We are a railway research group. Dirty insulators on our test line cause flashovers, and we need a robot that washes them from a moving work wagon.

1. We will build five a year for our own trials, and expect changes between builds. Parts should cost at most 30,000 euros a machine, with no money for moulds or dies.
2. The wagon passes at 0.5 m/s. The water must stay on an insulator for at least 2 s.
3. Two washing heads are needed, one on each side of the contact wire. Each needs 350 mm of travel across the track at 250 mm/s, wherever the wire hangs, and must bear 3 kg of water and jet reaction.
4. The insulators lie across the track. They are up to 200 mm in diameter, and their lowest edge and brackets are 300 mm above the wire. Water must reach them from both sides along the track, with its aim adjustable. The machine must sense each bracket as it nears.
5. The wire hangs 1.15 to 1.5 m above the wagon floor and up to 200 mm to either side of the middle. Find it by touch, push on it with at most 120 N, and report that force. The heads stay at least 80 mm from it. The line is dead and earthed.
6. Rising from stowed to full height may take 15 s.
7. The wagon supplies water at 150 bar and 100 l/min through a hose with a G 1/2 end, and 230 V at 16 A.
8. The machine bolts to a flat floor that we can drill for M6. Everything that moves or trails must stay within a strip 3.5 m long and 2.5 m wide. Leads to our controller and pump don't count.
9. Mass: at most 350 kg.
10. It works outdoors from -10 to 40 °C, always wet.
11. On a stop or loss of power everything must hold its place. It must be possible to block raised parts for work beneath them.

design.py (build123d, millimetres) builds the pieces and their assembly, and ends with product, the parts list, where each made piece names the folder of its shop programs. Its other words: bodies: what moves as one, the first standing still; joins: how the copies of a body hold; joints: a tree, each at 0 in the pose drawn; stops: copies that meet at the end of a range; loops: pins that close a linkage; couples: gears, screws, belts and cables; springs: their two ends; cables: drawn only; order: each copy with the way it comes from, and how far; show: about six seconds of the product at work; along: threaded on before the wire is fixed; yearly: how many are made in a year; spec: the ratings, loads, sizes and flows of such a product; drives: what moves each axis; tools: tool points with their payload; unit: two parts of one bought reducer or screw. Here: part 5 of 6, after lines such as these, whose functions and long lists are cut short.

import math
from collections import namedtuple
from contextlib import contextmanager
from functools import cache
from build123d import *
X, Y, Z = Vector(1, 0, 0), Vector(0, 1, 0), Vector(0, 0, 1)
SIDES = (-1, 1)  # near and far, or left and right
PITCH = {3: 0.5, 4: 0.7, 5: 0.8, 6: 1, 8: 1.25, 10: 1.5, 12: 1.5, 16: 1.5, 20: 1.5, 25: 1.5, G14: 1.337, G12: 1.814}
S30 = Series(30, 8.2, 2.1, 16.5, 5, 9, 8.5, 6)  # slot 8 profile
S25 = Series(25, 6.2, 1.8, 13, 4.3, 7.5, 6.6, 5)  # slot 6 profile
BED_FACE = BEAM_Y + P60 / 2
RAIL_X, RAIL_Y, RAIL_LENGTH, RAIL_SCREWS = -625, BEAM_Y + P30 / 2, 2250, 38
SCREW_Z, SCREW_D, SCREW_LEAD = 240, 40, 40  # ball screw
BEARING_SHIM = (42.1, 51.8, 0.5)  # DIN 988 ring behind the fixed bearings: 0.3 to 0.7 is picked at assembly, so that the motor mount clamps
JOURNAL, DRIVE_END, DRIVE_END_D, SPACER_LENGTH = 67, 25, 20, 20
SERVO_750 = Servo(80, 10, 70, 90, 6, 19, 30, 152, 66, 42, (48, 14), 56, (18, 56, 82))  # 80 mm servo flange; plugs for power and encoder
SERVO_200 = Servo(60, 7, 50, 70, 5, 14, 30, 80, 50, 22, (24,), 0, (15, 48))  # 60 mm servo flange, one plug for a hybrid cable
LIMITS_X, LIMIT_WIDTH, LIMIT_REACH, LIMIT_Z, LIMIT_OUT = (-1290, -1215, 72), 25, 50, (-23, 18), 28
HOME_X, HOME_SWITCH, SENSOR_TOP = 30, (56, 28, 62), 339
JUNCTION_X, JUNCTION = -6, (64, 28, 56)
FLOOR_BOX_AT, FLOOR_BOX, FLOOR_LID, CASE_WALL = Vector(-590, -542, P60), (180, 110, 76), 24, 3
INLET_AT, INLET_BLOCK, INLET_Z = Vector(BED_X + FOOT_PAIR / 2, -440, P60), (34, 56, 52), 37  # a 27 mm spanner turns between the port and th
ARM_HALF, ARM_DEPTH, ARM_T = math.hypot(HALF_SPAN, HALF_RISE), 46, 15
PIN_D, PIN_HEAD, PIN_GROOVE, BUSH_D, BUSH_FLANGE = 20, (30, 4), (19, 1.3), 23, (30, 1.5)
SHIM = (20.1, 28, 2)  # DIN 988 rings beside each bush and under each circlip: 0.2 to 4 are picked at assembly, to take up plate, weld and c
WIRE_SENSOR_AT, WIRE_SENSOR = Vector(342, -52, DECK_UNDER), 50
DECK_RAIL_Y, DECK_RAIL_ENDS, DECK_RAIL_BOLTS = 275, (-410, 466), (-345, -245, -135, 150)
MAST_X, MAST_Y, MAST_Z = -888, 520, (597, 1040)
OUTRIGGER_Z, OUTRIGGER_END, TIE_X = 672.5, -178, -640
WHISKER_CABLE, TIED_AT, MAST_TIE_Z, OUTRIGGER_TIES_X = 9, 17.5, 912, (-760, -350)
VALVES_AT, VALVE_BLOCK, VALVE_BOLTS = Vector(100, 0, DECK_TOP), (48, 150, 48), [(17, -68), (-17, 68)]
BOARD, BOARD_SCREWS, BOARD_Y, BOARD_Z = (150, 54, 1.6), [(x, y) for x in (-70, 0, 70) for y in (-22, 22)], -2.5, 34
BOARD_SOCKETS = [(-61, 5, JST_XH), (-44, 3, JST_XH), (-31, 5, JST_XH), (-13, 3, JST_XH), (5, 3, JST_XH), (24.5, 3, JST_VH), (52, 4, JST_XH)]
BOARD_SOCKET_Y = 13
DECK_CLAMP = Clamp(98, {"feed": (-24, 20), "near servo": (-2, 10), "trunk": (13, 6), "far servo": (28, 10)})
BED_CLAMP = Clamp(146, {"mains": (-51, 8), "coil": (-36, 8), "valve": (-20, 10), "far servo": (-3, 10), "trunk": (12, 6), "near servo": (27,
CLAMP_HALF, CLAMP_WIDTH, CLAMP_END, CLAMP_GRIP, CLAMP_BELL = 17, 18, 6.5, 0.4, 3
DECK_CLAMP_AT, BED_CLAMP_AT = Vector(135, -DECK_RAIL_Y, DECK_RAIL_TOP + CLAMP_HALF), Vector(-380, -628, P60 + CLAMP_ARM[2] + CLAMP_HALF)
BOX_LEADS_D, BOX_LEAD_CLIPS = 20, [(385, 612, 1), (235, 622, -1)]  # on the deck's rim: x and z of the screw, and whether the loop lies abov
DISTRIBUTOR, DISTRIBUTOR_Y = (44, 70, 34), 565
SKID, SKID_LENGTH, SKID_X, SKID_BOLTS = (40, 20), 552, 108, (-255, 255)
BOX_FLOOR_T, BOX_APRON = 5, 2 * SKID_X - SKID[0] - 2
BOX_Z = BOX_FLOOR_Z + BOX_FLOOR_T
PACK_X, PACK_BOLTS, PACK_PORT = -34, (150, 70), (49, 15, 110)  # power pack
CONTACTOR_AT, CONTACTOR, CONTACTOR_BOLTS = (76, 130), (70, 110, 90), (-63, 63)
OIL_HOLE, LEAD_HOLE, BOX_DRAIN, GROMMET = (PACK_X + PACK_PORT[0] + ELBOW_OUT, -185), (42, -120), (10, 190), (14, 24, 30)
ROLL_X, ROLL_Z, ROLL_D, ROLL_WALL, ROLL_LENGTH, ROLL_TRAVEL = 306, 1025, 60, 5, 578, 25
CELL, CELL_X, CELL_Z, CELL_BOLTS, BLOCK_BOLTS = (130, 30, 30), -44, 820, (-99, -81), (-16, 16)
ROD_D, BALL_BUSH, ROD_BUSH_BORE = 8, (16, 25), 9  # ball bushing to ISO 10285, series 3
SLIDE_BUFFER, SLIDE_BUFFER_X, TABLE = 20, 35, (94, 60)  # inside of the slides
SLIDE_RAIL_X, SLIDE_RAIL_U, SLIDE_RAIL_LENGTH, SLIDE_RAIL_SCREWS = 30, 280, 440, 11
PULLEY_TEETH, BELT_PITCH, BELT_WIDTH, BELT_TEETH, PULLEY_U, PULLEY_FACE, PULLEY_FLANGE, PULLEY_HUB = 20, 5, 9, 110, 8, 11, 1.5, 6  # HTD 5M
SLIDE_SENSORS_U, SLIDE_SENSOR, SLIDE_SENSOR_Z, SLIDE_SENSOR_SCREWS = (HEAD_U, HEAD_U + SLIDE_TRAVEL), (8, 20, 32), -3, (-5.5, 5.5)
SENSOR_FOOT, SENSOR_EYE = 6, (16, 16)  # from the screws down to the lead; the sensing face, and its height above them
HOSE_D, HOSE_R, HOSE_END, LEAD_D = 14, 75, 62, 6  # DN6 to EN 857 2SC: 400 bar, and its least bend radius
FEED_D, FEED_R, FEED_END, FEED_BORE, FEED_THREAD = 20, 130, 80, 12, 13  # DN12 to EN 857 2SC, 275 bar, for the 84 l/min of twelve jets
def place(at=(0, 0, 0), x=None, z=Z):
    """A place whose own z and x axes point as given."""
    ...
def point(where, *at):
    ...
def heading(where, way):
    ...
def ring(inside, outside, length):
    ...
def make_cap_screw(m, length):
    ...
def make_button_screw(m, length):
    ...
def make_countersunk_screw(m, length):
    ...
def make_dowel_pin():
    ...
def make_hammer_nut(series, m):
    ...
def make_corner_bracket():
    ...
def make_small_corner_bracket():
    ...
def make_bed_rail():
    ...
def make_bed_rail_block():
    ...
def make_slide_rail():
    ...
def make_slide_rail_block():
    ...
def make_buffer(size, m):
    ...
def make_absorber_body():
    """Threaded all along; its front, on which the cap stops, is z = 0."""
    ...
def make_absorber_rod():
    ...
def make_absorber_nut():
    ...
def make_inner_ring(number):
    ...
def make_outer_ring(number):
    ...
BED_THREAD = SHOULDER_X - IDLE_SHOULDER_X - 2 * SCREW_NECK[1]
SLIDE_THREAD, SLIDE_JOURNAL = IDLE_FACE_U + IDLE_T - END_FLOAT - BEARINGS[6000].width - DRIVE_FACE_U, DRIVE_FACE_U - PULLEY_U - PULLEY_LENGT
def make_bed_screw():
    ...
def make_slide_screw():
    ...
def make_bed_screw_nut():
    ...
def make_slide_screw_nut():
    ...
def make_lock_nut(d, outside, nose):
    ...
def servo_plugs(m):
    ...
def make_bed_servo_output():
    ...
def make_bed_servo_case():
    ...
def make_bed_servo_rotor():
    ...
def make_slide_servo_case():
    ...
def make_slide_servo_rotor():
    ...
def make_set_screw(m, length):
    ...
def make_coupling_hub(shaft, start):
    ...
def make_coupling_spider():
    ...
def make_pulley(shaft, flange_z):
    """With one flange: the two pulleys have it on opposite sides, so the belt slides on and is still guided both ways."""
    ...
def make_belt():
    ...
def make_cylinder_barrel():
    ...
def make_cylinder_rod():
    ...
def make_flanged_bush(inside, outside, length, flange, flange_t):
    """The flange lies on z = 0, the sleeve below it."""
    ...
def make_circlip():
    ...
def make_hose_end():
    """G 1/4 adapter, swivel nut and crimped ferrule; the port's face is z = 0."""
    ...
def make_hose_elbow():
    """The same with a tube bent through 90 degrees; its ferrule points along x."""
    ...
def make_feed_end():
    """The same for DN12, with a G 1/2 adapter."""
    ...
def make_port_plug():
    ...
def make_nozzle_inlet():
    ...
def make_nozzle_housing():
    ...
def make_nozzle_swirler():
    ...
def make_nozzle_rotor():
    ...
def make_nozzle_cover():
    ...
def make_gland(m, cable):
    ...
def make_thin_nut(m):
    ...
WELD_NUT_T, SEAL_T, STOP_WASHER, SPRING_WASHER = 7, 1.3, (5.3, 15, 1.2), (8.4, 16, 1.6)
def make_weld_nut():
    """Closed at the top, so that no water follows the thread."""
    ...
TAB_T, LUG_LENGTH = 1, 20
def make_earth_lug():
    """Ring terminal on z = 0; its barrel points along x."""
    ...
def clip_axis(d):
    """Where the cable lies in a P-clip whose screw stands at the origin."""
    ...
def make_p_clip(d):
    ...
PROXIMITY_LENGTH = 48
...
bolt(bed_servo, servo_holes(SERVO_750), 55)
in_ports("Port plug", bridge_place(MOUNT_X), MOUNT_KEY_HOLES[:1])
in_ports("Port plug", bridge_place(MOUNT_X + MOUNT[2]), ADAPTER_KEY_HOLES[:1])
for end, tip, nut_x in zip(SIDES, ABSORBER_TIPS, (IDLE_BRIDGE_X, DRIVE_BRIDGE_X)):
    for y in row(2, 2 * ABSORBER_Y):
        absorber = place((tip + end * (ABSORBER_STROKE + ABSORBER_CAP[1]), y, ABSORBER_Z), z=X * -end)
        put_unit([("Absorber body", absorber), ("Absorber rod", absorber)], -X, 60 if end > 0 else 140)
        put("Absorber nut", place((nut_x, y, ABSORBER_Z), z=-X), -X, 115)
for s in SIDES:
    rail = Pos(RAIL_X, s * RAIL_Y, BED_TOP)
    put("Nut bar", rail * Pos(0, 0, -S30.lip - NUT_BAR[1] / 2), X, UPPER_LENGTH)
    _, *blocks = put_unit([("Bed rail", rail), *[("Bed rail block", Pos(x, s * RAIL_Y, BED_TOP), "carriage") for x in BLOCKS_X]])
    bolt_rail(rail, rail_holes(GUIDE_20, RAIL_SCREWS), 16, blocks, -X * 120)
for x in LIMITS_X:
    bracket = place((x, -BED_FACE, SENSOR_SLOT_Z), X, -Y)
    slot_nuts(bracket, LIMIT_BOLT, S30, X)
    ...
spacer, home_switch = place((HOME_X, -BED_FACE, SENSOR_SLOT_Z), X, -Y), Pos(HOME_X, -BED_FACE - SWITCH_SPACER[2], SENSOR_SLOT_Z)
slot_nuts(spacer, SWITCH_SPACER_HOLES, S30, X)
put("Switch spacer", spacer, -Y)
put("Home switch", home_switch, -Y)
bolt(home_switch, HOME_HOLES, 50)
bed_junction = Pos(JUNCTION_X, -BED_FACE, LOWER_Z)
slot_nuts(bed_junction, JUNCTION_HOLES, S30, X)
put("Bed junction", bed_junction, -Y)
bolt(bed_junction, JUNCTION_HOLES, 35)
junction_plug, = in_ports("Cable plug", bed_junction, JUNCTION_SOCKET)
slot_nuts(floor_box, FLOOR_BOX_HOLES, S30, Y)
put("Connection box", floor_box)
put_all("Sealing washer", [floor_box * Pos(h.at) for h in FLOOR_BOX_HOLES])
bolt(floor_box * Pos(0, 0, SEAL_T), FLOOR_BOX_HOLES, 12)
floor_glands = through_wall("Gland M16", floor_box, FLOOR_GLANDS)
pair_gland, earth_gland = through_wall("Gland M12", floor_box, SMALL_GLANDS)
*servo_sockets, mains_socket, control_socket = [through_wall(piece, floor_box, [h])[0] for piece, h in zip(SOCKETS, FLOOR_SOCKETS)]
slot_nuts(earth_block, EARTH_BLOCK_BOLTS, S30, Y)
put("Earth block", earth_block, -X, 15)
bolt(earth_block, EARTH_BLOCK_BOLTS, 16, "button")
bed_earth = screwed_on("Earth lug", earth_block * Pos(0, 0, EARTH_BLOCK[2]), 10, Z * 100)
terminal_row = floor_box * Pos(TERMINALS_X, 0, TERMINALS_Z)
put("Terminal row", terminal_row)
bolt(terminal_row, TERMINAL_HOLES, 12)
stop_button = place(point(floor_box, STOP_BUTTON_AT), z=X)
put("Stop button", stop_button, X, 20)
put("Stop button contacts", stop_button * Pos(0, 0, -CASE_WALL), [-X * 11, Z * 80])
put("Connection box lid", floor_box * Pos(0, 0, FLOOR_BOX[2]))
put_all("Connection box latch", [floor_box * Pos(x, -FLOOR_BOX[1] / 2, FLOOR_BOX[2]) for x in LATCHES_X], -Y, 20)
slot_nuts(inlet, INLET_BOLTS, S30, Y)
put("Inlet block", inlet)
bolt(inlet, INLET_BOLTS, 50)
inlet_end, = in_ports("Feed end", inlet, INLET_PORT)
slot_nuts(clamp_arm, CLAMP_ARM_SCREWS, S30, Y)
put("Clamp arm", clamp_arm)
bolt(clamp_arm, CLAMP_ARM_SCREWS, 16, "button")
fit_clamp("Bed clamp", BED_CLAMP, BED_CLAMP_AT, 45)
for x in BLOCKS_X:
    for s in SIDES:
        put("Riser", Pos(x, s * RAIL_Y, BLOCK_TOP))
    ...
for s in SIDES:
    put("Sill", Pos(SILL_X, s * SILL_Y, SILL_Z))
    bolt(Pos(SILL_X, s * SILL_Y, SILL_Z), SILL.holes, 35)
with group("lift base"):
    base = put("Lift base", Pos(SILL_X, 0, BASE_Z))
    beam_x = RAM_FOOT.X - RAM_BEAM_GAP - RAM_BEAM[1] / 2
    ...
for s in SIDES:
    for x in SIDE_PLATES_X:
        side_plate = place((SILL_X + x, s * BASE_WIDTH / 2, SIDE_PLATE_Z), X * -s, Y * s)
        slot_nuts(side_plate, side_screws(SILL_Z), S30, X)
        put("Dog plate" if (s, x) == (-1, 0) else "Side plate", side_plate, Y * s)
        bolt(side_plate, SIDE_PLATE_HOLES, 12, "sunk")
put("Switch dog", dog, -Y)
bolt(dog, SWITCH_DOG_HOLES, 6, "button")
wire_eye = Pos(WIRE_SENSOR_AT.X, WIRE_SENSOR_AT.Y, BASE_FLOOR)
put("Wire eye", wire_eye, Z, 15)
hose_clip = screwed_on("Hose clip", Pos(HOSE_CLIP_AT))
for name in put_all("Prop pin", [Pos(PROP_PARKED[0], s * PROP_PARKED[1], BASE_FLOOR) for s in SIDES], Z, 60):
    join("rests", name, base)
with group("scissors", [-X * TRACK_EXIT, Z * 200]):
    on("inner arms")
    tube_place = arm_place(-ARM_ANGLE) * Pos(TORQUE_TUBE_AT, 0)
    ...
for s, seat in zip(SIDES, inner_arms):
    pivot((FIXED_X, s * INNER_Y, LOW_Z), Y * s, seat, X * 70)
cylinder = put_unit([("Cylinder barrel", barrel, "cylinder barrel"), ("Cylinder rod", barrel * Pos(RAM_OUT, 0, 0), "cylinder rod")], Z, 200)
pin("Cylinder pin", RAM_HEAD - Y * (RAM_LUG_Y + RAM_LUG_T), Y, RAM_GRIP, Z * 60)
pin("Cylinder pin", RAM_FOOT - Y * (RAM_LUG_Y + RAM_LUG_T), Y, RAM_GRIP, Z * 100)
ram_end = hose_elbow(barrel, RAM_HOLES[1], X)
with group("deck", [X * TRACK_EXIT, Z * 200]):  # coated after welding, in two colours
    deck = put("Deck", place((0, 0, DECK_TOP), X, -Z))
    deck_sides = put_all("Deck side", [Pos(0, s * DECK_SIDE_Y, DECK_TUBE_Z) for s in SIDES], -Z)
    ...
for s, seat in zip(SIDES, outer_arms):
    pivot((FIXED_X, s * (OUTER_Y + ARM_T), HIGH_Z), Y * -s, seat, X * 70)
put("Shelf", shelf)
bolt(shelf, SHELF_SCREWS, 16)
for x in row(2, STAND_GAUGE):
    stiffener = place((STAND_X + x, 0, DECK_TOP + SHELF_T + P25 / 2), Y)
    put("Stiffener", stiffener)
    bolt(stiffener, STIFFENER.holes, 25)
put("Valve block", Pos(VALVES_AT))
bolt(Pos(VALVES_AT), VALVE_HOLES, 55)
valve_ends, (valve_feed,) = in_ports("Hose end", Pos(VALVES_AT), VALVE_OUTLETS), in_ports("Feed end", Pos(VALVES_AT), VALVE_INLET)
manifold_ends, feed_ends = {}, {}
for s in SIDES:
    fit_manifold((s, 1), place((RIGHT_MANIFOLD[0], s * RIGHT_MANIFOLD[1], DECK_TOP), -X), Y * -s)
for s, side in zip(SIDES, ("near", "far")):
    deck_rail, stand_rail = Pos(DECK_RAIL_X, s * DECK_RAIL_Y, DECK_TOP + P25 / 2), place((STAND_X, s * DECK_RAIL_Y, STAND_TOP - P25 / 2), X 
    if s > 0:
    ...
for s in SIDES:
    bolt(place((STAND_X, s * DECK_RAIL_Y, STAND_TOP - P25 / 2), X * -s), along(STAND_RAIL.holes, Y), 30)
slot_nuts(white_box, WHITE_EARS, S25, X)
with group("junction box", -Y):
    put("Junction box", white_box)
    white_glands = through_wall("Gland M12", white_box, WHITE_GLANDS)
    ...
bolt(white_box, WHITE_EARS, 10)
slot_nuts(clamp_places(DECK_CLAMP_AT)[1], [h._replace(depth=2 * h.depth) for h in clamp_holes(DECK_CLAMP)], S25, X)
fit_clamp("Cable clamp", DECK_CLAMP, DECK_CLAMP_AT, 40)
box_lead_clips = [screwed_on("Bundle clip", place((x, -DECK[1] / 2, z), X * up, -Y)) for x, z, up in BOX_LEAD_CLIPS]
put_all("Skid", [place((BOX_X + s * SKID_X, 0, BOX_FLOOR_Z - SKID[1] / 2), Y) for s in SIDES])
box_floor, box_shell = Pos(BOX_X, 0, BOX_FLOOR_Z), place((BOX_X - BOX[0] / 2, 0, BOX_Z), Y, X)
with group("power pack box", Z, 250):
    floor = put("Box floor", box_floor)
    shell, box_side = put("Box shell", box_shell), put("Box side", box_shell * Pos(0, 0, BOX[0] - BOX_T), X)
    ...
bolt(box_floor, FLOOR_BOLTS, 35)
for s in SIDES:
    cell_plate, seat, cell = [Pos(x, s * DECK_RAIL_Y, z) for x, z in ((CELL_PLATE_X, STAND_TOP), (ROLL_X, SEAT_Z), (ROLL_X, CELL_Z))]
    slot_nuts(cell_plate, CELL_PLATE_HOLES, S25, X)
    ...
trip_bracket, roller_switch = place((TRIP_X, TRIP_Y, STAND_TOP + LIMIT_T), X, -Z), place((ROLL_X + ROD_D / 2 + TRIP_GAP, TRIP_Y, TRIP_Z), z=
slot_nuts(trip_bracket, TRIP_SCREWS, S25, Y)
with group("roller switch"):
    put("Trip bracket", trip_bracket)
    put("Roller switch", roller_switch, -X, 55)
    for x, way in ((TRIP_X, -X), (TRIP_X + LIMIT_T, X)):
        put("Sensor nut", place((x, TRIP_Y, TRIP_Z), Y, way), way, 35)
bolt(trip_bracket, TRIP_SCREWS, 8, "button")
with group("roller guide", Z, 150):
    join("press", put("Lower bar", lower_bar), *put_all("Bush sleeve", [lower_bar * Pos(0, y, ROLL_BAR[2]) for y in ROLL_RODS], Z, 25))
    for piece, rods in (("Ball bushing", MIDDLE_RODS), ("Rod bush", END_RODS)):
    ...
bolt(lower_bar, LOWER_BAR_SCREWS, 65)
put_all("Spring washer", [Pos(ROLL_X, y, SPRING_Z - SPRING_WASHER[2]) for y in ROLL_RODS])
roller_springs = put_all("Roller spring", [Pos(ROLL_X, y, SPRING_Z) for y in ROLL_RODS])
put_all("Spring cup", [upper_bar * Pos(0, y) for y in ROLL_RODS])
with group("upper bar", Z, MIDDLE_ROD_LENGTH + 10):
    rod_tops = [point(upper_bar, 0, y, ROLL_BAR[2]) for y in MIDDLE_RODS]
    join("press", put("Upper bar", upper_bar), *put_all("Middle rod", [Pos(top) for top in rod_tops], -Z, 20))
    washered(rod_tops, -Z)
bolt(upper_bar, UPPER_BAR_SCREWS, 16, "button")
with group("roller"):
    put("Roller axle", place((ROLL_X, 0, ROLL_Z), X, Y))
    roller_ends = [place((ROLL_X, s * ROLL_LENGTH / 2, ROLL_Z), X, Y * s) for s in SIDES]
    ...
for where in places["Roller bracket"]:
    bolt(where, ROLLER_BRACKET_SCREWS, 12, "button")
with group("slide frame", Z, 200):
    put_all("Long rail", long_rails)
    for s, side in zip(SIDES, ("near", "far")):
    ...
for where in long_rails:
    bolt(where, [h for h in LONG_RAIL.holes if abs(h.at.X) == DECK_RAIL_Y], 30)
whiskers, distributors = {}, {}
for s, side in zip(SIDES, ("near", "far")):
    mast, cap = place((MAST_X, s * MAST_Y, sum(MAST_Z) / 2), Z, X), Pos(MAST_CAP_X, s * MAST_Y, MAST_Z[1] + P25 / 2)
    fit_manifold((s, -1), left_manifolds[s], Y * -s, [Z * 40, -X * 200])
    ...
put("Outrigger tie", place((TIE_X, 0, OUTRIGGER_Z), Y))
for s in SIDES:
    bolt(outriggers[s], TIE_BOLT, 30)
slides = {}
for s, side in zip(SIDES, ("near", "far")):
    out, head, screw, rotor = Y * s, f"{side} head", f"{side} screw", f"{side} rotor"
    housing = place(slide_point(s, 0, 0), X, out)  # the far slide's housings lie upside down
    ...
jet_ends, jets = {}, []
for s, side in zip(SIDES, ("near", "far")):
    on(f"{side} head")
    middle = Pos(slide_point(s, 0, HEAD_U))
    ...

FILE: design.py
# ================================================================ hoses and cables
# The controller, with its drives, 24 V supply and safety relay, and the water pump, with its unloader and dump valve, stand apart and are left out.
# 230 V drive rail, through the controller's 16 A breaker, its 30 mA residual-current breaker and the safety contactor:
#   bed servo 750 W (4.4 A, 13.4 A peak) from its own drive, by the power lead (4 x 1.5 and 2 x 0.75 for the brake, M23 plug) and the encoder lead (M17 plug);
#   slide servos 200 W (1.6 A, 4.9 A peak) from their drives, each by its own coded servo socket and one unbroken, screened hybrid cable (4 x 0.75, brake pair, encoder pair);
#   pump motor 750 W (4.8 A) by the mains socket, the terminal row, the mains lead (3 x 1.5 with earth) and the contactor with overload relay in the orange box.
# 24 V control rail, 5 A, by the control socket and the terminal row:
#   three brakes (0.3 A each) from the drives' brake outputs; lowering valve (0.8 A) by the valve lead;
#   contactor coil (0.1 A) by the coil lead, in series with the roller switch, which stops the lift against the wire without the controller;
#   interface board (1.2 A, fused at 2 A) by the trunk: it switches the two water valves (0.42 A each), and feeds and passes on the two load cells, the draw-wire
#   encoder and the two distributors, each of which takes one whisker and two slide sensors;
#   three limit sensors (slow and stop at the left end, stop at the motor end) and the home switch (20 mA each) by the bed junction and its lead (M12 plug);
#   the near whisker also starts the washing run directly, by the red pair.
# Stop circuit: the two contacts of the stop button go by the control socket to the safety relay, which drops the drive rail, the contactor's coil, the lowering
#   valve, the trunk and the water pump's contactor and dump valve; the feed loses its pressure, the water valves and the brakes close, and the check valve holds the lift.
# Earth: each motor by the earth core of its lead; the orange box, the deck and the bed each by a lug of its own.
# Water, 150 bar: inlet block, DN12 feed, valve block with relief valve (170 bar), then DN6 to four manifolds and twelve jets of 7 l/min; 12 to 15 bar are lost on the way.
# The leads of the bundle are PUR drag-chain cable, which bears flexing and being dragged; the feed hose has a wear-proof cover.
cables = []


def leave(body, spot, length):
    return [(body, point(spot, 0, 0, length), heading(spot, Z))]


def arrive(body, spot, length):
    return [(body, point(spot, 0, 0, length), -heading(spot, Z))]


def towards(body, at, way):
    return [(body, Vector(at), Vector(way).normalized())]


def via(body, *spots, side=-1):
    """Points as they lie on the near side; on the far side they are mirrored."""
    return [(body, Vector(x, -side * y, z), None) for x, y, z in spots]


def tangent(a, b, c):
    return ((b - a).normalized() * (c - b).length + (c - b).normalized() * (b - a).length).normalized()


def cable(d, stops, finish="black rubber"):
    ways = [way or tangent(stops[k - 1][1], at, stops[k + 1][1]) for k, (_, at, way) in enumerate(stops)]
    cables.append({"d": d, "finish": finish, "through": [[body, list(at), list(way)] for (body, at, _), way in zip(stops, ways)]})


def laid(body, corners, radius):
    """Straight runs from corner to corner, joined by arcs of that radius."""
    corners, stops = [Vector(p) for p in corners], []
    for a, b, c in zip(corners, corners[1:], corners[2:]):
        into, out = (b - a).normalized(), (c - b).normalized()
        half = math.radians(into.get_angle(out)) / 2
        run, crown = radius * math.tan(half), b + (out - into).normalized() * radius * (1 / math.cos(half) - 1)
        stops += towards(body, b - into * run, into) + towards(body, crown, into + out) + towards(body, b + out * run, out)
    return stops


def laid_between(start, corners, end, radius):
    return start + laid(start[-1][0], [start[-1][1], *corners, end[0][1]], radius) + end


def through_clip(body, clip, d, offset=(0, 0)):
    return [stop for x in (8, -8) for stop in towards(body, point(clip, clip_axis(d)) + Vector(x, *offset), -X)]


def through_clamp(body, clamp, at, line, way):
    return [stop for s in SIDES for stop in towards(body, at + X * clamp.lines[line][0] + way * s * CLAMP_WIDTH / 2, way)]


def backward(stops):
    return [(body, at, way and -way) for body, at, way in stops[::-1]]


def enter(body, gland):
    """Through a gland, to where the jacket is stripped."""
    return arrive(body, gland, GLAND_END) + arrive(body, gland, -JACKET_END)


GLAND_END, JACKET_END = 20, 10
# By head and hand, the outer, low and inner nozzle's hose: its points that ride with the head, then those on the deck, each with the way it runs there.
# Each leaves its ferrules straight, bends at R75 or more and passes no post or bar that it could hook on; its belly gives the slack for the slide's whole stroke:
# the left hoses' ends are then 570 (low) and 780 (inner) apart, and the hoses 680 and 880 long or more
JET_HOSES = {
    (-1, -1): [([((-670, -810, 1095), (6, -12, -14)), ((-610, -910, 1030), (10, -11, -12))], []),
               ([((-630, -640, 945), (8, -12, -13))], [((-525, -865, 905), (12, -12, -13)), ((-475, -875, 820), (6, 8, -19)), ((-455, -680, 705), (13, 16, -9))]),
               ([((-680, -450, 990), (1, -1, -21)), ((-645, -490, 895), (8, -15, -11)), ((-570, -715, 885), (8, -14, -9)), ((-530, -750, 815), (7, 1, -17))], [])],
    (-1, 1): [([((95, -760, 1095), (-1, 9, -18)), ((35, -480, 885), (-15, 2, -13))], []),
              ([((0, -535, 855), (-4, 13, -15))], []),
              ([((65, -425, 930), (-3, 8, -18))], [])],
    (1, -1): [([((-675, 835, 995), (0, 8, -19)), ((-620, 900, 800), (6, -3, -19))], []),
              ([((-615, 680, 910), (4, 17, -7)), ((-625, 815, 840), (0, 12, -18)), ((-600, 825, 740), (9, -8, -17))], []),
              ([((-640, 450, 1060), (11, -2, -18)), ((-645, 490, 895), (-9, 17, -14)), ((-595, 740, 780), (14, 3, -10))], [])],
    (1, 1): [([((50, 755, 1020), (-2, -11, -16)), ((-30, 520, 865), (-6, -6, -18))], []),
             ([((-35, 545, 865), (-12, -10, -12))], []),
             ([((5, 450, 915), (-14, -7, -13))], [])],
}
LEFT_FEED_DIP = (310, 460)  # between these y the hoses to the left manifolds drop from over the deck rails to under the outriggers
RIGHT_FEED_DIP = (-10, -90)  # between these x the hoses to the right manifolds drop to the deck
WHISKER_RUN = [(-924, -541, 985), (-905.5, -520, MAST_TIE_Z), (-915, -540, 790), (-878, -545, 705)]
SENSOR_LEADS = [[(-222, -618, 795), (-188, -612, 796), (-168, -600, 770), (-180, -585, 700)], [(-222, -274, 795), (-188, -300, 796), (-168, -360, 780), (-168, -480, 745), (-185, -560, 700)]]

for s, side in zip(SIDES, ("near", "far")):
    for hand in SIDES:
        start, end = leave("deck", valve_ends[::-s][hand > 0], HOSE_END), arrive("deck", feed_ends[s, hand], HOSE_END)
        (_, y0, z0), (x1, y1, z1) = start[0][1], end[0][1]
        if hand < 0:
            corners = [(x1, y0, z0), (x1, s * LEFT_FEED_DIP[0], z0), (x1, s * LEFT_FEED_DIP[1], z1)]
        else:
            lane = y1 - s * (HOSE_R + 1)
            corners = [(RIGHT_FEED_DIP[0], y0, z0), (RIGHT_FEED_DIP[1], lane, z1), (x1, lane, z1)]
        cable(HOSE_D, laid_between(start, corners, end, HOSE_R if hand > 0 else 2 * HOSE_R))
        for jet, port, (riding, fixed) in zip(jet_ends[s, hand][::-s], manifold_ends[s, hand][::-s], JET_HOSES[s, hand]):
            belly = [stop for body, spots in ((f"{side} head", riding), ("deck", fixed)) for at, way in spots for stop in towards(body, at, way)]
            cable(HOSE_D, leave(f"{side} head", jet, HOSE_END) + belly + arrive("deck", port, HOSE_END))
    inputs = [point(distributors[s], -DISTRIBUTOR[0] + x, s * y, DISTRIBUTOR[2] - 10) for x, y in ((14, -18), (22, 20), (22, 0))]
    tied = [stop for x in OUTRIGGER_TIES_X for stop in towards("deck", (x, s * (MAST_Y + TIED_AT), OUTRIGGER_Z), X)]
    cable(WHISKER_CABLE, towards("deck", point(whiskers[s], WHISKER_LEAD), -Z) + via("deck", *WHISKER_RUN[s > 0:], side=s) + tied + towards("deck", inputs[0] + Vector(-38, 0, 38), X) + towards("deck", inputs[0], -Z))
    for sensor, run, socket in zip(slides[s]["sensors"], SENSOR_LEADS, inputs[1:]):
        cable(4, towards("deck", point(sensor, SLIDE_SENSOR[0] / 2, 0, -SENSOR_FOOT), -Z) + via("deck", *run, side=s) + towards("deck", socket, -Z))

# On the deck, to the interface board
distributor_leads = {s: towards("deck", point(distributors[s], -DISTRIBUTOR[0] / 2, -s * DISTRIBUTOR[1] / 2, 0), Y * -s) for s in SIDES}
cell_leads = {s: towards("deck", CELL_LEAD + Vector(ROLL_X, s * DECK_RAIL_Y, CELL_Z), -X) for s in SIDES}
BOARD_LEADS = [
    distributor_leads[-1] + via("deck", (-215, -430, 600), (-150, -365, 585), (-90, -344, 588)),
    towards("deck", point(wire_sensor, -WIRE_SENSOR / 2, 0, WIRE_SENSOR / 2), -X) + through_clip("deck", lead_clip, LEAD_D) + via("deck", (190, -60, 600), (160, -102, 562), (120, -185, 548), (85, -270, 547), (20, -335, 565), (-30, -342, 585)),
    distributor_leads[1] + via("deck", (-210, 430, 655), (-150, 350, 672), (-110, 270, 674), (-75, 150, 682), (-55, 40, 698), (-53, -150, 692)),
    cell_leads[1] + via("deck", (120, 240, 800), (50, 130, 735), (-20, 0, 692), (-32, -150, 692)),
    cell_leads[-1] + via("deck", (140, -288, 835), (116, -310, 808), (140, -300, 755), (125, -235, 730), (45, -195, 724), (-5, -222, 709)),
    towards("deck", VALVES_AT + Vector(-12, 0, VALVE_BLOCK[2] + 20), -X) + via("deck", (20, -45, 705), (10, -160, 700)),
]
for run, gland in zip(BOARD_LEADS, white_glands):
    cable(LEAD_D, run + enter("deck", gland))
for k, (gland, (x, poles, header)) in enumerate(zip(white_glands, BOARD_SOCKETS)):  # the cores in the junction box; those from below go round the board's end
    y, end = 11 * k - 10, -BOARD[0] / 2 - 7
    detour = [towards("deck", point(board, *at), way) for at, way in (((-66, y - 3, -12), -X), ((end, y, 4 + 5 * k), Z))] if k < 2 else []
    for pin_x in [x + n * header.pitch for n in range(poles)]:
        cable(1.3, enter("deck", gland)[1:] + sum(detour, []) + towards("deck", point(board, pin_x, BOARD_SOCKET_Y, BOARD[2] + header.high), -Z), "grey rubber")
cable(1, leave("deck", wire_sensor, WIRE_SENSOR + 8) + arrive("carriage", wire_eye, 13), "stainless steel")  # the draw-wire

# In the orange box, and from it to the cylinder
to_mains, to_coil, to_motor, to_switch = [towards("deck", point(contactor, at), -Z) for at in CONTACTOR_GLANDS]
oil_hole = [stop for z in (BOX_FLOOR_T, -SKID[1]) for stop in towards("deck", point(box_floor, *OIL_HOLE, z), -Z)]
mains_lead = backward(enter("deck", box_glands[1]) + via("deck", (525, -120, 830), (600, -70, 843), (660, 10, 835), (665, 80, 820)) + to_mains)
coil_lead = backward(enter("deck", box_glands[0]) + via("deck", (698, 10, 828), (696, 80, 818)) + to_coil)
cable(8, laid_between(towards("deck", point(pack, PACK_GLAND), X), [(to_motor[0][1].X, CONTACTOR_AT[1], BOX_Z + PACK_GLAND[2])], to_motor, 40))
cable(4, towards("deck", point(roller_switch, 0, 0, -PROXIMITY_LENGTH), X) + enter("deck", trip_gland) + towards("deck", (503, 142, 787), Z) + via("deck", (525, 165, 826), (600, 178, 828), (665, 168, 815)) + to_switch)
OIL_LOOP = [(695, -230, 550), (645, -335, 495), (540, -350, 460), (460, -180, 430), (515, -70, 390), (505, 55, 380), (395, 125, 450)]  # it crosses to the far side, which gives the slack for the lift
cable(HOSE_D, laid_between(leave("deck", pack_end, 0), [point(box_floor, *OIL_HOLE, BOX_FLOOR_T + PACK_PORT[2])], oil_hole, HOSE_R + 25) + via("deck", *OIL_LOOP[:2]) + via("carriage", *OIL_LOOP[2:])
      + through_clip("carriage", hose_clip, HOSE_D) + towards("carriage", (160, 118, 444), -X) + arrive("cylinder barrel", ram_end, 0))

# Earth: from the mains lead to the orange box, on to the deck, and from the terminal row to the bed
EARTH_D, EARTH = 4, "green-yellow plastic"


def barrel_of(body, lug):
    return towards(body, point(lug, LUG_LENGTH, 0, 3.2), heading(lug, X))


cable(EARTH_D, barrel_of("deck", inner_earth) + towards("deck", point(contactor, CONTACTOR_EARTH), Y), EARTH)
cable(EARTH_D, barrel_of("deck", outer_earth) + via("deck", (560, 165, 640), (480, 175, 622), (430, 165, 615)) + backward(barrel_of("deck", deck_earth)), EARTH)

# The bundle from the clamp on the deck to the clamp on the bed
BUNDLE = [(135, -405, 630), (85, -490, 505), (-15, -565, 350), (-190, -660, 225)]
BUNDLE += [(-425, -710, 140), (-635, -870, 55), (-570, -1065, 20), (-385, -1065, 15), (-315, -820, 55)]  # a loop on the floor, which unwinds as the carriage runs out, gives the slack for carriage and lift
BUNDLE_PITCH, BUNDLE_FEED = 11, -27


def strand(across, deep):
    """So far to the left of the bundle's middle line, and so far above it."""
    line, stops = [DECK_CLAMP_AT - Y * FEED_R / 2, *map(Vector, BUNDLE), BED_CLAMP_AT - Y * FEED_R / 2], []
    for k in range(len(BUNDLE)):
        way = tangent(*line[k:k + 3])
        left = Z.cross(way).normalized()
        stops += towards("deck" if k < 2 else "bed", line[k + 1] + left * across + way.cross(left) * deep, way)
    return stops


def on_deck(line):
    return through_clamp("deck", DECK_CLAMP, DECK_CLAMP_AT, line, -Y)


def on_bed(line):
    return through_clamp("bed", BED_CLAMP, BED_CLAMP_AT, line, Y)


def on_rim(*offset):
    return [stop for clip in box_lead_clips for stop in through_clip("deck", clip, BOX_LEADS_D, offset)]


def terminal(side, pole, tier):
    width, z = TIERS[tier]
    return towards("bed", point(terminal_row, side * width / 2, POLES[pole], z), X * -side)


servo_leads = {s: towards("deck", point(slides[s]["servo"], servo_plugs(SERVO_200)[0]) + X * 9 + Z * 6, X) for s in SIDES}
BUNDLED = {  # in the order of the glands: column and layer in the bundle, and the run on the deck
    "far servo": (0, 1, servo_leads[1] + towards("deck", (-20, 588, 787), -Y) + via("deck", (40, 340, 740), (140, 130, 668), (162, -60, 660), (163, -180, 674)) + on_deck("far servo")),
    "near servo": (-1, 1, servo_leads[-1] + towards("deck", (-20, -588, 787), Y) + via("deck", (0, -380, 772), (25, -250, 760), (70, -190, 745), (125, -200, 710)) + on_deck("near servo")),
    "valve": (0, -1, towards("deck", point(pack, 15, 0, 155), X) + via("deck", (640, -42, 815), (646, -110, 750)) + backward(enter("deck", valve_gland))
              + via("deck", (635, -145, 570), (585, -185, 537), (520, -215, 556), (460, -290, 612)) + on_rim(0, -5) + via("deck", (160, -365, 585))),
    "trunk": (-1, -1, backward(enter("deck", white_glands[-1])) + via("deck", (45, -190, 702), (100, -150, 702), (146, -200, 688)) + on_deck("trunk")),
    "mains": (1, -1, mains_lead + via("deck", (532, -295, 803), (568, -315, 736), (552, -314, 668), (480, -308, 640)) + on_rim(4.5, 4) + via("deck", (160, -375, 600))),
    "coil": (1, 1, coil_lead + via("deck", (694, -295, 785), (655, -322, 722), (580, -328, 660), (480, -324, 632)) + on_rim(-4.5, 4) + via("deck", (165, -385, 600))),
}
onward = {f"{side} servo": arrive("bed", socket, -SOCKET_DEPTH) for side, socket in zip(("near", "far"), servo_sockets)}  # in the connection box
for k, ((line, (column, layer, run)), gland) in enumerate(zip(BUNDLED.items(), floor_glands)):
    d, entry = BED_CLAMP.lines[line][1], enter("bed", gland)
    run += strand(BUNDLE_PITCH * column, BUNDLE_PITCH * layer / 2)[line not in DECK_CLAMP.lines:] + on_bed(line) + entry
    if line in onward:
        cable(d, run + towards("bed", point(terminal_row, 0, (entry[1][1] + onward[line][0][1]).Y / 2 - FLOOR_BOX_AT.Y, 52), -X) + backward(onward[line]))
    else:
        cable(d, run)
        cable(d / 2, entry[1:] + terminal(1, 8 + 3 * (k % 2), 2 - k // 2), "grey rubber")
start, end = leave("deck", valve_feed, FEED_END), on_deck("feed")
quarter = Y * (end[0][1] - start[0][1]).Y / 4
cable(FEED_D, laid_between(start, [start[0][1] + quarter, end[0][1] - quarter], end, FEED_R) + strand(BUNDLE_FEED, 0)
      + laid_between(on_bed("feed"), [(on_bed("feed")[0][1].X, INLET_AT.Y, inlet_end.position.Z)], arrive("bed", inlet_end, FEED_END), FEED_R + 15))
PAIR_SLACK = [(-470, -665, 85), (-490, -735, 25), (-440, -890, 4), (-300, -940, 3), (-120, -820, 3), (-130, -690, 3), (-300, -700, 4), (-370, -655, 10), (-415, -595, 40), (-450, -570, 72)]
cable(3, towards("deck", point(distributors[-1], -DISTRIBUTOR[0] / 2, -DISTRIBUTOR[1] / 2, 0), -Y) + via("deck", (-216, -645, 642), (-178, -685, 642), (-165, -703, 600), (-228, -700, 443))
      + via("bed", (-313, -660, 279), (-400, -630, 135), *PAIR_SLACK) + enter("bed", pair_gland) + terminal(1, 2, 0), "#d8604a plastic")  # the red pair

# In the connection box
for socket, pole in ((control_socket, 1), (mains_socket, 10)):
    cable(6, towards("bed", point(socket, 0, 0, -SOCKET_DEPTH), X) + terminal(-1, pole, 0), "grey rubber")
cable(EARTH_D, barrel_of("bed", bed_earth) + enter("bed", earth_gland) + terminal(-1, 11, 0), EARTH)
for y in SIDES:
    for z in SIDES:
        cable(2, towards("bed", stop_button.position + Vector(-CASE_WALL - CONTACTS_DEPTH, 7 * y, 7 * z), -X) + terminal(1, 1 + y, (3 + z) // 2), "grey rubber")

# On the bed
junction_inputs = [towards("bed", point(bed_junction, -JUNCTION[0] / 2, -y, z), X) for y, z in ((10, -5), (17, 2), (22, 16), (4, 20))]


def coil(x, y, z, radius):
    """A turn and a quarter of spare lead, entered from above and left at the bottom."""
    turns = [Vector(-math.cos(k * math.pi / 2), 0, -math.sin(k * math.pi / 2)) for k in range(6)]
    return [stop for k, out in enumerate(turns) for stop in towards("bed", Vector(x, y - 1.1 * k, z) + out * radius, out.cross(Y))]


for k, (x, socket) in enumerate(zip(LIMITS_X[:2], junction_inputs)):
    z, radius = 250 + 6 * k, 36 - 6 * k
    run = towards("bed", (x + 20, -BED_FACE - LIMIT_OUT + 8 - 8 * k, 270), X) + towards("bed", (LIMITS_X[1] + 50, -BED_FACE - 14 - 6 * k, 270), X) + towards("bed", (-1080, -BED_FACE - 3, z), X) + towards("bed", (-190, -BED_FACE - 3, z), X)
    cable(4, towards("bed", (x, -BED_FACE - LIMIT_OUT, SENSOR_TOP - PROXIMITY_LENGTH), -Z) + run + coil(-88, -200 - 7 * k, socket[0][1].Z + radius, radius) + socket)
cable(4, towards("bed", point(home_switch, -HOME_SWITCH[0] / 2, -HOME_SWITCH[1] / 2, 2), -X) + via("bed", (-60, -222, 258), (-82, -220, 200), (-78, -219, 135)) + junction_inputs[2])
cable(4, towards("bed", (LIMITS_X[2], -BED_FACE - LIMIT_OUT, SENSOR_TOP - PROXIMITY_LENGTH), -Z) + towards("bed", (LIMITS_X[2] - 45, -BED_FACE - 3, 255), -X) + towards("bed", (-30, -BED_FACE - 3, 255), -X)
      + via("bed", (-60, -199, 215), (-62, -198, 145)) + junction_inputs[3])

FLOOR_PLUGS = [place((x, y, d / 2), z=-X) for (x, y), d in zip(((1030, -100), (1070, 50), (990, -270)), LINE_PLUGS.values())]  # they go into the controller
on("bed")
for piece, where in zip(LINE_PLUGS, FLOOR_PLUGS):
    put(piece, where)
for plug, end, run in zip(servo_plugs(SERVO_750), FLOOR_PLUGS, ([(785, -10, 110), (860, -65, 35)], [(812, 5, 105), (900, 35, 30)])):
    cable(8, towards("bed", point(bed_servo, plug), -Z) + via("bed", *run) + arrive("bed", end, PLUG_LENGTH))
cable(4, leave("bed", junction_plug, PLUG_LENGTH) + via("bed", (250, -235, 80), (420, -275, 88), (520, -290, 80), (640, -300, 25), (790, -280, 5)) + arrive("bed", FLOOR_PLUGS[2], PLUG_LENGTH), "grey rubber")

# ================================================================ the product
def copies(piece, shape):
    return [where * shape for where in places[piece]]


if __name__ == "__main__":
    assembly = Compound(children=[
        *copies("Spine", make_spine()),  # Spine
        *copies("Foot", make_foot()),  # Foot
        *copies("Lower beam", make_lower_beam()),  # Lower beam
        *copies("Bed post", make_bed_post()),  # Bed post
        *copies("Near beam", make_near_beam()),  # Near beam
        *copies("Hammer nut 8 M6", make_hammer_nut(S30, 6)),  # Hammer nut 8 M6
        *copies("Corner bracket", make_corner_bracket()),  # Corner bracket
        *copies("Far beam", make_far_beam()),  # Far beam
        *copies("Drive bridge", make_drive_bridge()),  # Drive bridge
        *copies("Bed screw", make_bed_screw()),  # Bed screw
        *copies("Bed screw nut", make_bed_screw_nut()),  # Bed screw nut
        *copies("Nut bracket", make_nut_bracket()),  # Nut bracket
        *copies("Nut rib", make_nut_rib()),  # Nut rib
        *copies("Bearing shim", ring(*BEARING_SHIM)),  # Bearing shim
        *copies("Bearing 7205 inner ring", make_inner_ring(7205)),  # Bearing 7205 inner ring
        *copies("Bearing 7205 outer ring", make_outer_ring(7205)),  # Bearing 7205 outer ring
        *copies("Bearing 6205 inner ring", make_inner_ring(6205)),  # Bearing 6205 inner ring
        *copies("Bearing 6205 outer ring", make_outer_ring(6205)),  # Bearing 6205 outer ring
        *copies("Idle bridge", make_idle_bridge()),  # Idle bridge
        *copies("Bearing cover", make_bearing_cover()),  # Bearing cover
        *copies("Bearing spacer", make_bearing_spacer()),  # Bearing spacer
        *copies("Bed lock nut", make_lock_nut(25, 38, 32)),  # Bed lock nut
        *copies("Motor mount", make_motor_mount()),  # Motor mount
        *copies("Motor adapter", make_motor_adapter()),  # Motor adapter
        *copies("Coupling screw hub", make_coupling_hub(DRIVE_END_D, 0)),  # Coupling screw hub
        *copies("Coupling spider", make_coupling_spider()),  # Coupling spider
        *copies("Coupling motor hub", make_coupling_hub(SERVO_750.shaft, 60)),  # Coupling motor hub
        *copies("Bed servo case", make_bed_servo_case()),  # Bed servo case
        *copies("Bed servo rotor", make_bed_servo_rotor()),  # Bed servo rotor
        *copies("Bed servo output", make_bed_servo_output()),  # Bed servo output
        *copies("Nut bar", make_nut_bar()),  # Nut bar
        *copies("Bed rail", make_bed_rail()),  # Bed rail
        *copies("Bed rail block", make_bed_rail_block()),  # Bed rail block
        *copies("Striker", make_striker()),  # Striker
        *copies("Absorber body", make_absorber_body()),  # Absorber body
        *copies("Absorber rod", make_absorber_rod()),  # Absorber rod
        *copies("Absorber nut", make_absorber_nut()),  # Absorber nut
        *copies("Limit bracket", make_limit_bracket()),  # Limit bracket
        *copies("Sensor nut", make_thin_nut(12)),  # Sensor nut
        *copies("Limit sensor", make_limit_sensor()),  # Limit sensor
        *copies("Hammer nut 8 M5", make_hammer_nut(S30, 5)),  # Hammer nut 8 M5
        *copies("Switch spacer", make_switch_spacer()),  # Switch spacer
        *copies("Home switch", make_home_switch()),  # Home switch
        *copies("Bed junction", make_bed_junction()),  # Bed junction
        *copies("Cable plug", make_cable_plug()),  # Cable plug
        *copies("Connection box", make_connection_box()),  # Connection box
        *copies("Sealing washer", ring(6.7, 11, SEAL_T)),  # Sealing washer
        *copies("Gland M16", make_gland(16, 10.5)),  # Gland M16
        *copies("Gland nut M16", make_thin_nut(16)),  # Gland nut M16
        *copies("Gland M12", make_gland(12, 6.5)),  # Gland M12
        *copies("Gland nut M12", make_thin_nut(12)),  # Gland nut M12
        *copies("Near servo socket", make_panel_socket(SOCKETS["Near servo socket"])),  # Near servo socket
        *copies("Far servo socket", make_panel_socket(SOCKETS["Far servo socket"])),  # Far servo socket
        *copies("Mains socket", make_panel_socket(SOCKETS["Mains socket"])),  # Mains socket
        *copies("Control socket", make_panel_socket(SOCKETS["Control socket"])),  # Control socket
        *copies("Gland nut M20", make_thin_nut(20)),  # Gland nut M20
        *copies("Gland nut M25", make_thin_nut(25)),  # Gland nut M25
        *copies("Earth block", make_earth_block()),  # Earth block
        *copies("Earth lug", make_earth_lug()),  # Earth lug
        *copies("Terminal row", make_terminal_row()),  # Terminal row
        *copies("Stop button", make_stop_button()),  # Stop button
        *copies("Stop button contacts", make_stop_button_contacts()),  # Stop button contacts
        *copies("Connection box lid", make_connection_box_lid()),  # Connection box lid
        *copies("Connection box latch", make_connection_box_latch()),  # Connection box latch
        *copies("Inlet block", make_inlet_block()),  # Inlet block
        *copies("Feed end", make_feed_end()),  # Feed end
        *copies("Riser", make_riser()),  # Riser
        *copies("Cross plate", make_cross_plate()),  # Cross plate
        *copies("Sill", make_sill()),  # Sill
        *copies("Lift base", make_lift_base()),  # Lift base
        *copies("Cylinder beam", make_cylinder_beam()),  # Cylinder beam
        *copies("Cylinder lug", make_cylinder_lug()),  # Cylinder lug
        *copies("Base lug", make_base_lug()),  # Base lug
        *copies("Track", make_track()),  # Track
        *copies("Rest post", make_rest_post()),  # Rest post
        *copies("Pivot bush", make_flanged_bush(PIN_D, BUSH_D, ARM_T + BUSH_FLANGE[1], *BUSH_FLANGE)),  # Pivot bush
        *copies("Side plate", make_side_plate()),  # Side plate
        *copies("Dog plate", make_dog_plate()),  # Dog plate
        *copies("Switch dog", make_switch_dog()),  # Switch dog
        *copies("Wire eye", make_wire_eye()),  # Wire eye
        *copies("Hose clip", make_p_clip(HOSE_D)),  # Hose clip
        *copies("Torque tube", make_torque_tube()),  # Torque tube
        *copies("Lift lever", make_lift_lever()),  # Lift lever
        *copies("Inner arm", make_inner_arm()),  # Inner arm
        *copies("Tie tube", make_tie_tube()),  # Tie tube
        *copies("Outer arm", make_outer_arm()),  # Outer arm
        *copies("Pivot pin", make_pivot_pin()),  # Pivot pin
        *copies("Long pin", make_long_pin()),  # Long pin
        *copies("Arm spacer", make_arm_spacer()),  # Arm spacer
        *copies("Shim ring", ring(*SHIM)),  # Shim ring
        *copies("Prop pin", make_prop_pin()),  # Prop pin
        *copies("Hose elbow", make_hose_elbow()),  # Hose elbow
        *copies("Circlip", make_circlip()),  # Circlip
        *copies("Lift roller", make_lift_roller()),  # Lift roller
        *copies("Cylinder barrel", make_cylinder_barrel()),  # Cylinder barrel
        *copies("Cylinder rod", make_cylinder_rod()),  # Cylinder rod
        *copies("Cylinder pin", make_cylinder_pin()),  # Cylinder pin
        *copies("Hose end", make_hose_end()),  # Hose end
        *copies("Deck", make_deck()),  # Deck
        *copies("Deck side", make_deck_side()),  # Deck side
        *copies("Deck end", make_deck_end()),  # Deck end
        *copies("Deck lug", make_deck_lug()),  # Deck lug
        *copies("Deck web", make_deck_web()),  # Deck web
        *copies("Wire sensor", make_wire_sensor()),  # Wire sensor
        *copies("Lead clip", make_p_clip(LEAD_D)),  # Lead clip
        *copies("Shelf", make_shelf()),  # Shelf
        *copies("Stiffener", make_stiffener()),  # Stiffener
        *copies("Valve block", make_valve_block()),  # Valve block
        *copies("Manifold", make_manifold()),  # Manifold
        *copies("Port plug", make_port_plug()),  # Port plug
        *copies("Deck rail", make_deck_rail()),  # Deck rail
        *copies("Deck post", make_deck_post()),  # Deck post
        *copies("Stand post", make_stand_post()),  # Stand post
        *copies("Stand rail", make_stand_rail()),  # Stand rail
        *copies("Stand runner", make_stand_runner()),  # Stand runner
        *copies("Hammer nut 6 M5", make_hammer_nut(S25, 5)),  # Hammer nut 6 M5
        *copies("Junction box", make_junction_box()),  # Junction box
        *copies("Interface board", make_interface_board()),  # Interface board
        *copies("Junction box lid", make_junction_box_lid()),  # Junction box lid
        *copies("Cable clamp", make_cable_clamp()),  # Cable clamp
        *copies("Bed clamp", make_bed_clamp()),  # Bed clamp
        *copies("Clamp arm", make_clamp_arm()),  # Clamp arm
        *copies("Bundle clip", make_p_clip(BOX_LEADS_D)),  # Bundle clip
        *copies("Skid", make_skid()),  # Skid
        *copies("Box floor", make_box_floor()),  # Box floor
        *copies("Box shell", make_box_shell()),  # Box shell
        *copies("Box side", make_box_side()),  # Box side
        *copies("Box rim", make_box_rim()),  # Box rim
        *copies("Lid gasket", make_lid_gasket()),  # Lid gasket
        *copies("Drain plug", make_drain_plug()),  # Drain plug
        *copies("Weld nut", make_weld_nut()),  # Weld nut
        *copies("Handle socket", make_handle_socket()),  # Handle socket
        *copies("Handle", make_handle()),  # Handle
        *copies("Grommet", make_grommet()),  # Grommet
        *copies("Power pack", make_power_pack()),  # Power pack
        *copies("Contactor", make_contactor()),  # Contactor
        *copies("Box lid", make_box_lid()),  # Box lid
        *copies("Cell plate", make_cell_plate()),  # Cell plate
        *copies("Cell seat", make_cell_seat()),  # Cell seat
        *copies("Load cell", make_load_cell()),  # Load cell
        *copies("Cell block", make_cell_block()),  # Cell block
        *copies("Trip bracket", make_trip_bracket()),  # Trip bracket
        *copies("Roller switch", make_limit_sensor()),  # Roller switch
        *copies("Lower bar", make_lower_bar()),  # Lower bar
        *copies("Bush sleeve", make_bush_sleeve()),  # Bush sleeve
        *copies("Ball bushing", ring(ROD_D + 0.04, *BALL_BUSH)),  # Ball bushing
        *copies("Rod bush", make_rod_bush()),  # Rod bush
        *copies("Guide post", make_guide_post()),  # Guide post
        *copies("Guide bar", make_guide_bar()),  # Guide bar
        *copies("End rod", make_end_rod()),  # End rod
        *copies("Stop washer", ring(*STOP_WASHER)),  # Stop washer
        *copies("Spring washer", ring(*SPRING_WASHER)),  # Spring washer
        *copies("Roller spring", make_roller_spring()),  # Roller spring
        *copies("Spring cup", make_spring_cup()),  # Spring cup
        *copies("Upper bar", make_upper_bar()),  # Upper bar
        *copies("Middle rod", make_middle_rod()),  # Middle rod
        *copies("Roller axle", make_roller_axle()),  # Roller axle
        *copies("Bearing 6000 inner ring", make_inner_ring(6000)),  # Bearing 6000 inner ring
        *copies("Bearing 6000 outer ring", make_outer_ring(6000)),  # Bearing 6000 outer ring
        *copies("Roller tube", make_roller_tube()),  # Roller tube
        *copies("Roller cap", make_roller_cap()),  # Roller cap
        *copies("Roller bracket", make_roller_bracket()),  # Roller bracket
        *copies("Long rail", make_long_rail()),  # Long rail
        *copies("Frame post", make_frame_post()),  # Frame post
        *copies("Short rail", make_short_rail()),  # Short rail
        *copies("Manifold tray", make_manifold_tray()),  # Manifold tray
        *copies("Frame rail", make_frame_rail()),  # Frame rail
        *copies("Outrigger", make_outrigger()),  # Outrigger
        *copies("Mast", make_mast()),  # Mast
        *copies("Mast cap", make_mast_cap()),  # Mast cap
        *copies("Small corner bracket", make_small_corner_bracket()),  # Small corner bracket
        *copies("Brace", make_brace()),  # Brace
        *copies("Brace plate", make_brace_plate()),  # Brace plate
        *copies("Whisker bracket", make_whisker_bracket()),  # Whisker bracket
        *copies("Whisker box", make_whisker_box()),  # Whisker box
        *copies("Whisker rod", make_whisker_rod()),  # Whisker rod
        *copies("Cable tie", make_cable_tie()),  # Cable tie
        *copies("Distributor", make_distributor()),  # Distributor
        *copies("Outrigger tie", make_outrigger_tie()),  # Outrigger tie
        *copies("Slide plate", make_slide_plate()),  # Slide plate
        *copies("Dowel pin", make_dowel_pin()),  # Dowel pin
        *copies("Slide rail", make_slide_rail()),  # Slide rail
        *copies("Slide rail block", make_slide_rail_block()),  # Slide rail block
        *copies("Slide screw", make_slide_screw()),  # Slide screw
        *copies("Slide screw nut", make_slide_screw_nut()),  # Slide screw nut
        *copies("Slide table", make_slide_table()),  # Slide table
        *copies("Drive housing", make_drive_housing()),  # Drive housing
        *copies("Bearing 6001 inner ring", make_inner_ring(6001)),  # Bearing 6001 inner ring
        *copies("Bearing 6001 outer ring", make_outer_ring(6001)),  # Bearing 6001 outer ring
        *copies("Bearing retainer", make_bearing_retainer()),  # Bearing retainer
        *copies("Slide buffer", make_buffer(SLIDE_BUFFER, 6)),  # Slide buffer
        *copies("Idle housing", make_idle_housing()),  # Idle housing
        *copies("Slide lock nut", make_lock_nut(12, 22, 17)),  # Slide lock nut
        *copies("Screw pulley", make_pulley(10, PULLEY_FLANGE + PULLEY_FACE)),  # Screw pulley
        *copies("Belt case", make_belt_case()),  # Belt case
        *copies("Slide servo case", make_slide_servo_case()),  # Slide servo case
        *copies("Slide servo rotor", make_slide_servo_rotor()),  # Slide servo rotor
        *copies("Motor pulley", make_pulley(SERVO_200.shaft, 0)),  # Motor pulley
        *copies("Belt", make_belt()),  # Belt
        *copies("End plate", make_end_plate()),  # End plate
        *copies("Belt cover", make_belt_cover()),  # Belt cover
        *copies("Top cover", make_top_cover()),  # Top cover
        *copies("Side cover", make_side_cover()),  # Side cover
        *copies("Slide sensor", make_slide_sensor()),  # Slide sensor
        *copies("Saddle", make_saddle()),  # Saddle
        *copies("Head bracket", make_head_bracket()),  # Head bracket
        *copies("Sensor flag", make_sensor_flag()),  # Sensor flag
        *copies("Link plate", make_link_plate()),  # Link plate
        *copies("Head pad", make_head_pad()),  # Head pad
        *copies("Crossbar", make_crossbar()),  # Crossbar
        *copies("End bar", make_end_bar()),  # End bar
        *copies("Head post", make_head_post()),  # Head post
        *copies("Cross clamp", make_cross_clamp()),  # Cross clamp
        *copies("Long stub", make_long_stub()),  # Long stub
        *copies("Swivel clamp", make_swivel_clamp()),  # Swivel clamp
        *copies("Elbow block", make_elbow_block()),  # Elbow block
        *copies("Nozzle inlet", make_nozzle_inlet()),  # Nozzle inlet
        *copies("Nozzle housing", make_nozzle_housing()),  # Nozzle housing
        *copies("Nozzle swirler", make_nozzle_swirler()),  # Nozzle swirler
        *copies("Nozzle rotor", make_nozzle_rotor()),  # Nozzle rotor
        *copies("Nozzle cover", make_nozzle_cover()),  # Nozzle cover
        *copies("Short stub", make_short_stub()),  # Short stub
        *copies("Power plug", make_line_plug(LINE_PLUGS["Power plug"])),  # Power plug
        *copies("Encoder plug", make_line_plug(LINE_PLUGS["Encoder plug"])),  # Encoder plug
        *copies("Sensor plug", make_line_plug(LINE_PLUGS["Sensor plug"])),  # Sensor plug
        *copies("Button screw M3x5", make_button_screw(3, 5)),  # Button screw M3x5
        *copies("Button screw M3x8", make_button_screw(3, 8)),  # Button screw M3x8
        *copies("Button screw M4x6", make_button_screw(4, 6)),  # Button screw M4x6
        *copies("Button screw M4x8", make_button_screw(4, 8)),  # Button screw M4x8
        *copies("Button screw M4x12", make_button_screw(4, 12)),  # Button screw M4x12
        *copies("Button screw M4x30", make_button_screw(4, 30)),  # Button screw M4x30
        *copies("Button screw M5x5", make_button_screw(5, 5)),  # Button screw M5x5
        *copies("Button screw M5x6", make_button_screw(5, 6)),  # Button screw M5x6
        *copies("Button screw M5x8", make_button_screw(5, 8)),  # Button screw M5x8
        *copies("Button screw M5x10", make_button_screw(5, 10)),  # Button screw M5x10
        *copies("Button screw M5x12", make_button_screw(5, 12)),  # Button screw M5x12
        *copies("Button screw M5x16", make_button_screw(5, 16)),  # Button screw M5x16
        *copies("Button screw M6x10", make_button_screw(6, 10)),  # Button screw M6x10
        *copies("Button screw M6x12", make_button_screw(6, 12)),  # Button screw M6x12
        *copies("Button screw M6x16", make_button_screw(6, 16)),  # Button screw M6x16
        *copies("Button screw M8x20", make_button_screw(8, 20)),  # Button screw M8x20
        *copies("Cap screw M3x8", make_cap_screw(3, 8)),  # Cap screw M3x8
        *copies("Cap screw M3x14", make_cap_screw(3, 14)),  # Cap screw M3x14
        *copies("Cap screw M3x40", make_cap_screw(3, 40)),  # Cap screw M3x40
        *copies("Cap screw M4x8", make_cap_screw(4, 8)),  # Cap screw M4x8
        *copies("Cap screw M4x10", make_cap_screw(4, 10)),  # Cap screw M4x10
        *copies("Cap screw M4x12", make_cap_screw(4, 12)),  # Cap screw M4x12

        *copies("Cap screw M4x16", make_cap_screw(4, 16)),  # Cap screw M4x16
        *copies("Cap screw M4x40", make_cap_screw(4, 40)),  # Cap screw M4x40
        *copies("Cap screw M5x10", make_cap_screw(5, 10)),  # Cap screw M5x10
        *copies("Cap screw M5x12", make_cap_screw(5, 12)),  # Cap screw M5x12
        *copies("Cap screw M5x14", make_cap_screw(5, 14)),  # Cap screw M5x14
        *copies("Cap screw M5x16", make_cap_screw(5, 16)),  # Cap screw M5x16
        *copies("Cap screw M5x20", make_cap_screw(5, 20)),  # Cap screw M5x20
        *copies("Cap screw M5x22", make_cap_screw(5, 22)),  # Cap screw M5x22
        *copies("Cap screw M5x25", make_cap_screw(5, 25)),  # Cap screw M5x25
        *copies("Cap screw M5x30", make_cap_screw(5, 30)),  # Cap screw M5x30
        *copies("Cap screw M5x35", make_cap_screw(5, 35)),  # Cap screw M5x35
        *copies("Cap screw M5x40", make_cap_screw(5, 40)),  # Cap screw M5x40
        *copies("Cap screw M5x45", make_cap_screw(5, 45)),  # Cap screw M5x45
        *copies("Cap screw M5x50", make_cap_screw(5, 50)),  # Cap screw M5x50
        *copies("Cap screw M5x55", make_cap_screw(5, 55)),  # Cap screw M5x55
        *copies("Cap screw M5x65", make_cap_screw(5, 65)),  # Cap screw M5x65
        *copies("Cap screw M6x12", make_cap_screw(6, 12)),  # Cap screw M6x12
        *copies("Cap screw M6x30", make_cap_screw(6, 30)),  # Cap screw M6x30
        *copies("Cap screw M6x35", make_cap_screw(6, 35)),  # Cap screw M6x35
        *copies("Cap screw M6x40", make_cap_screw(6, 40)),  # Cap screw M6x40
        *copies("Cap screw M6x50", make_cap_screw(6, 50)),  # Cap screw M6x50
        *copies("Cap screw M6x55", make_cap_screw(6, 55)),  # Cap screw M6x55
        *copies("Cap screw M6x70", make_cap_screw(6, 70)),  # Cap screw M6x70
        *copies("Cap screw M8x30", make_cap_screw(8, 30)),  # Cap screw M8x30
        *copies("Cap screw M8x40", make_cap_screw(8, 40)),  # Cap screw M8x40
        *copies("Cap screw M8x55", make_cap_screw(8, 55)),  # Cap screw M8x55
        *copies("Cap screw M10x35", make_cap_screw(10, 35)),  # Cap screw M10x35
        *copies("Countersunk screw M5x12", make_countersunk_screw(5, 12)),  # Countersunk screw M5x12
        *copies("Set screw M4x5", make_set_screw(4, 5)),  # Set screw M4x5
        *copies("Set screw M6x12", make_set_screw(6, 12)),  # Set screw M6x12
    ])

PROFILE, ALLOY, STEEL, STAINLESS = "aluminium 6063-T6", "aluminium 6061-T6", "mild steel S235", "stainless steel 304"
SILVER, BLACK, BLACK_PAINT, ORANGE = "anodised aluminium", "black anodised", "black paint", "#e2762d paint"
MADE = {
    (PROFILE, SILVER): ["Near beam", "Far beam", "Lower beam", "Bed post", "Spine", "Foot", "Sill", "Deck rail", "Deck post", "Stand post", "Stand rail", "Stand runner", "Stiffener", "Frame rail",
                        "Frame post", "Long rail", "Short rail", "Outrigger", "Outrigger tie", "Mast", "Mast cap", "Brace", "Crossbar"],
    (ALLOY, SILVER): ["Switch spacer", "Motor adapter", "Inlet block", "Clamp arm", "Nut bracket", "Nut rib", "Brace plate", "Shelf", "Manifold tray", "Cell plate", "Lower bar", "Upper bar", "Guide bar",
                      "Guide post", "Slide plate", "Drive housing", "Idle housing", "Bearing retainer", "Bearing cover", "Belt case", "Top cover", "Side cover", "Slide table", "Link plate", "Head pad", "End bar"],
    (ALLOY, BLACK): ["Drive bridge", "Idle bridge", "Motor mount", "Riser", "Cross plate", "Striker", "Manifold", "Cell seat", "Cell block", "Roller bracket", "End plate", "Saddle", "Head bracket",
                     "Cross clamp", "Swivel clamp", "Elbow block", "Skid", "Bush sleeve", "Spring cup"],
    (ALLOY, "aluminium"): ["Earth block"],
    ("aluminium 5052-H32", BLACK): ["Limit bracket", "Trip bracket"],
    ("aluminium 5052-H32", SILVER): ["Whisker bracket"],
    (STAINLESS, "stainless steel"): ["Nut bar", "Side plate", "Dog plate", "Switch dog", "Belt cover", "Roller axle", "Head post", "Short stub", "Long stub"],
    ("stainless spring steel 301", "stainless steel"): ["Roller spring"],
    ("stainless steel 420", "stainless steel"): ["Pivot pin", "Long pin", "Cylinder pin", "Prop pin"],
    ("hardened shaft steel", "bright steel"): ["End rod", "Middle rod"],  # hard-chromed shafting, h6
    ("steel C45", "zinc steel"): ["Bearing spacer", "Lift roller", "Arm spacer"],
    (STEEL, "zinc steel"): ["Sensor flag"],
    (STEEL, BLACK_PAINT): ["Lift base", "Track", "Cylinder beam", "Rest post", "Base lug", "Deck lug", "Cylinder lug", "Deck side", "Deck end", "Deck web", "Handle"],
    ("structural steel S355", BLACK_PAINT): ["Outer arm", "Inner arm", "Tie tube", "Torque tube", "Lift lever"],
    (STEEL, ORANGE): ["Deck", "Box floor", "Box shell", "Box side", "Box rim", "Box lid", "Handle socket"],
    ("foam", "black rubber"): ["Lid gasket"],
    ("acetal (POM)", "#2f55d4 plastic"): ["Roller tube"],
    ("acetal (POM)", "#16246b plastic"): ["Roller cap"],
    ("acetal (POM)", "black plastic"): ["Cable clamp", "Bed clamp", "Rod bush"],
    ("FR4", "green"): ["Interface board"],
}


def female(holes):
    return [{"male": False, "d": h.screw, "pitch": PITCH[h.screw], "from": list(h.at), "to": list(h.at + h.way * h.thread)} for h in holes if h.thread]


def thread(male, d, z0, z1, pitch=None):
    return [{"male": male, "d": d, "pitch": pitch or PITCH[d], "from": [0, 0, z0], "to": [0, 0, z1]}]


def bought(name, material, finish, grams=None, threads=None, **more):
    return {"bought": name, "material": material, "finish": finish, **({"grams": grams} if grams else {}), **({"threads": threads} if threads else {}), **more}


BED_GUIDE, SLIDE_GUIDE = f"profile rail and carriage 20, standard, chromed, {RAIL_LENGTH} long, 17.8 kN", f"profile rail and carriage miniature 15, long, stainless, sealed, {SLIDE_RAIL_LENGTH} long, 6.37 kN"
CHROMED, HARD_STAINLESS = "bearing steel, hard chromed", "stainless steel 440C"  # guides and screws lie under the spray
BED_BALL_SCREW, SLIDE_BALL_SCREW = f"ball screw and nut {SCREW_D} x {SCREW_LEAD}, chromed, with wipers, thread {BED_THREAD:g} long, 39 kN", f"ball screw and nut 16 x 10, stainless, with wipers, thread {SLIDE_THREAD} long, 8.6 kN"
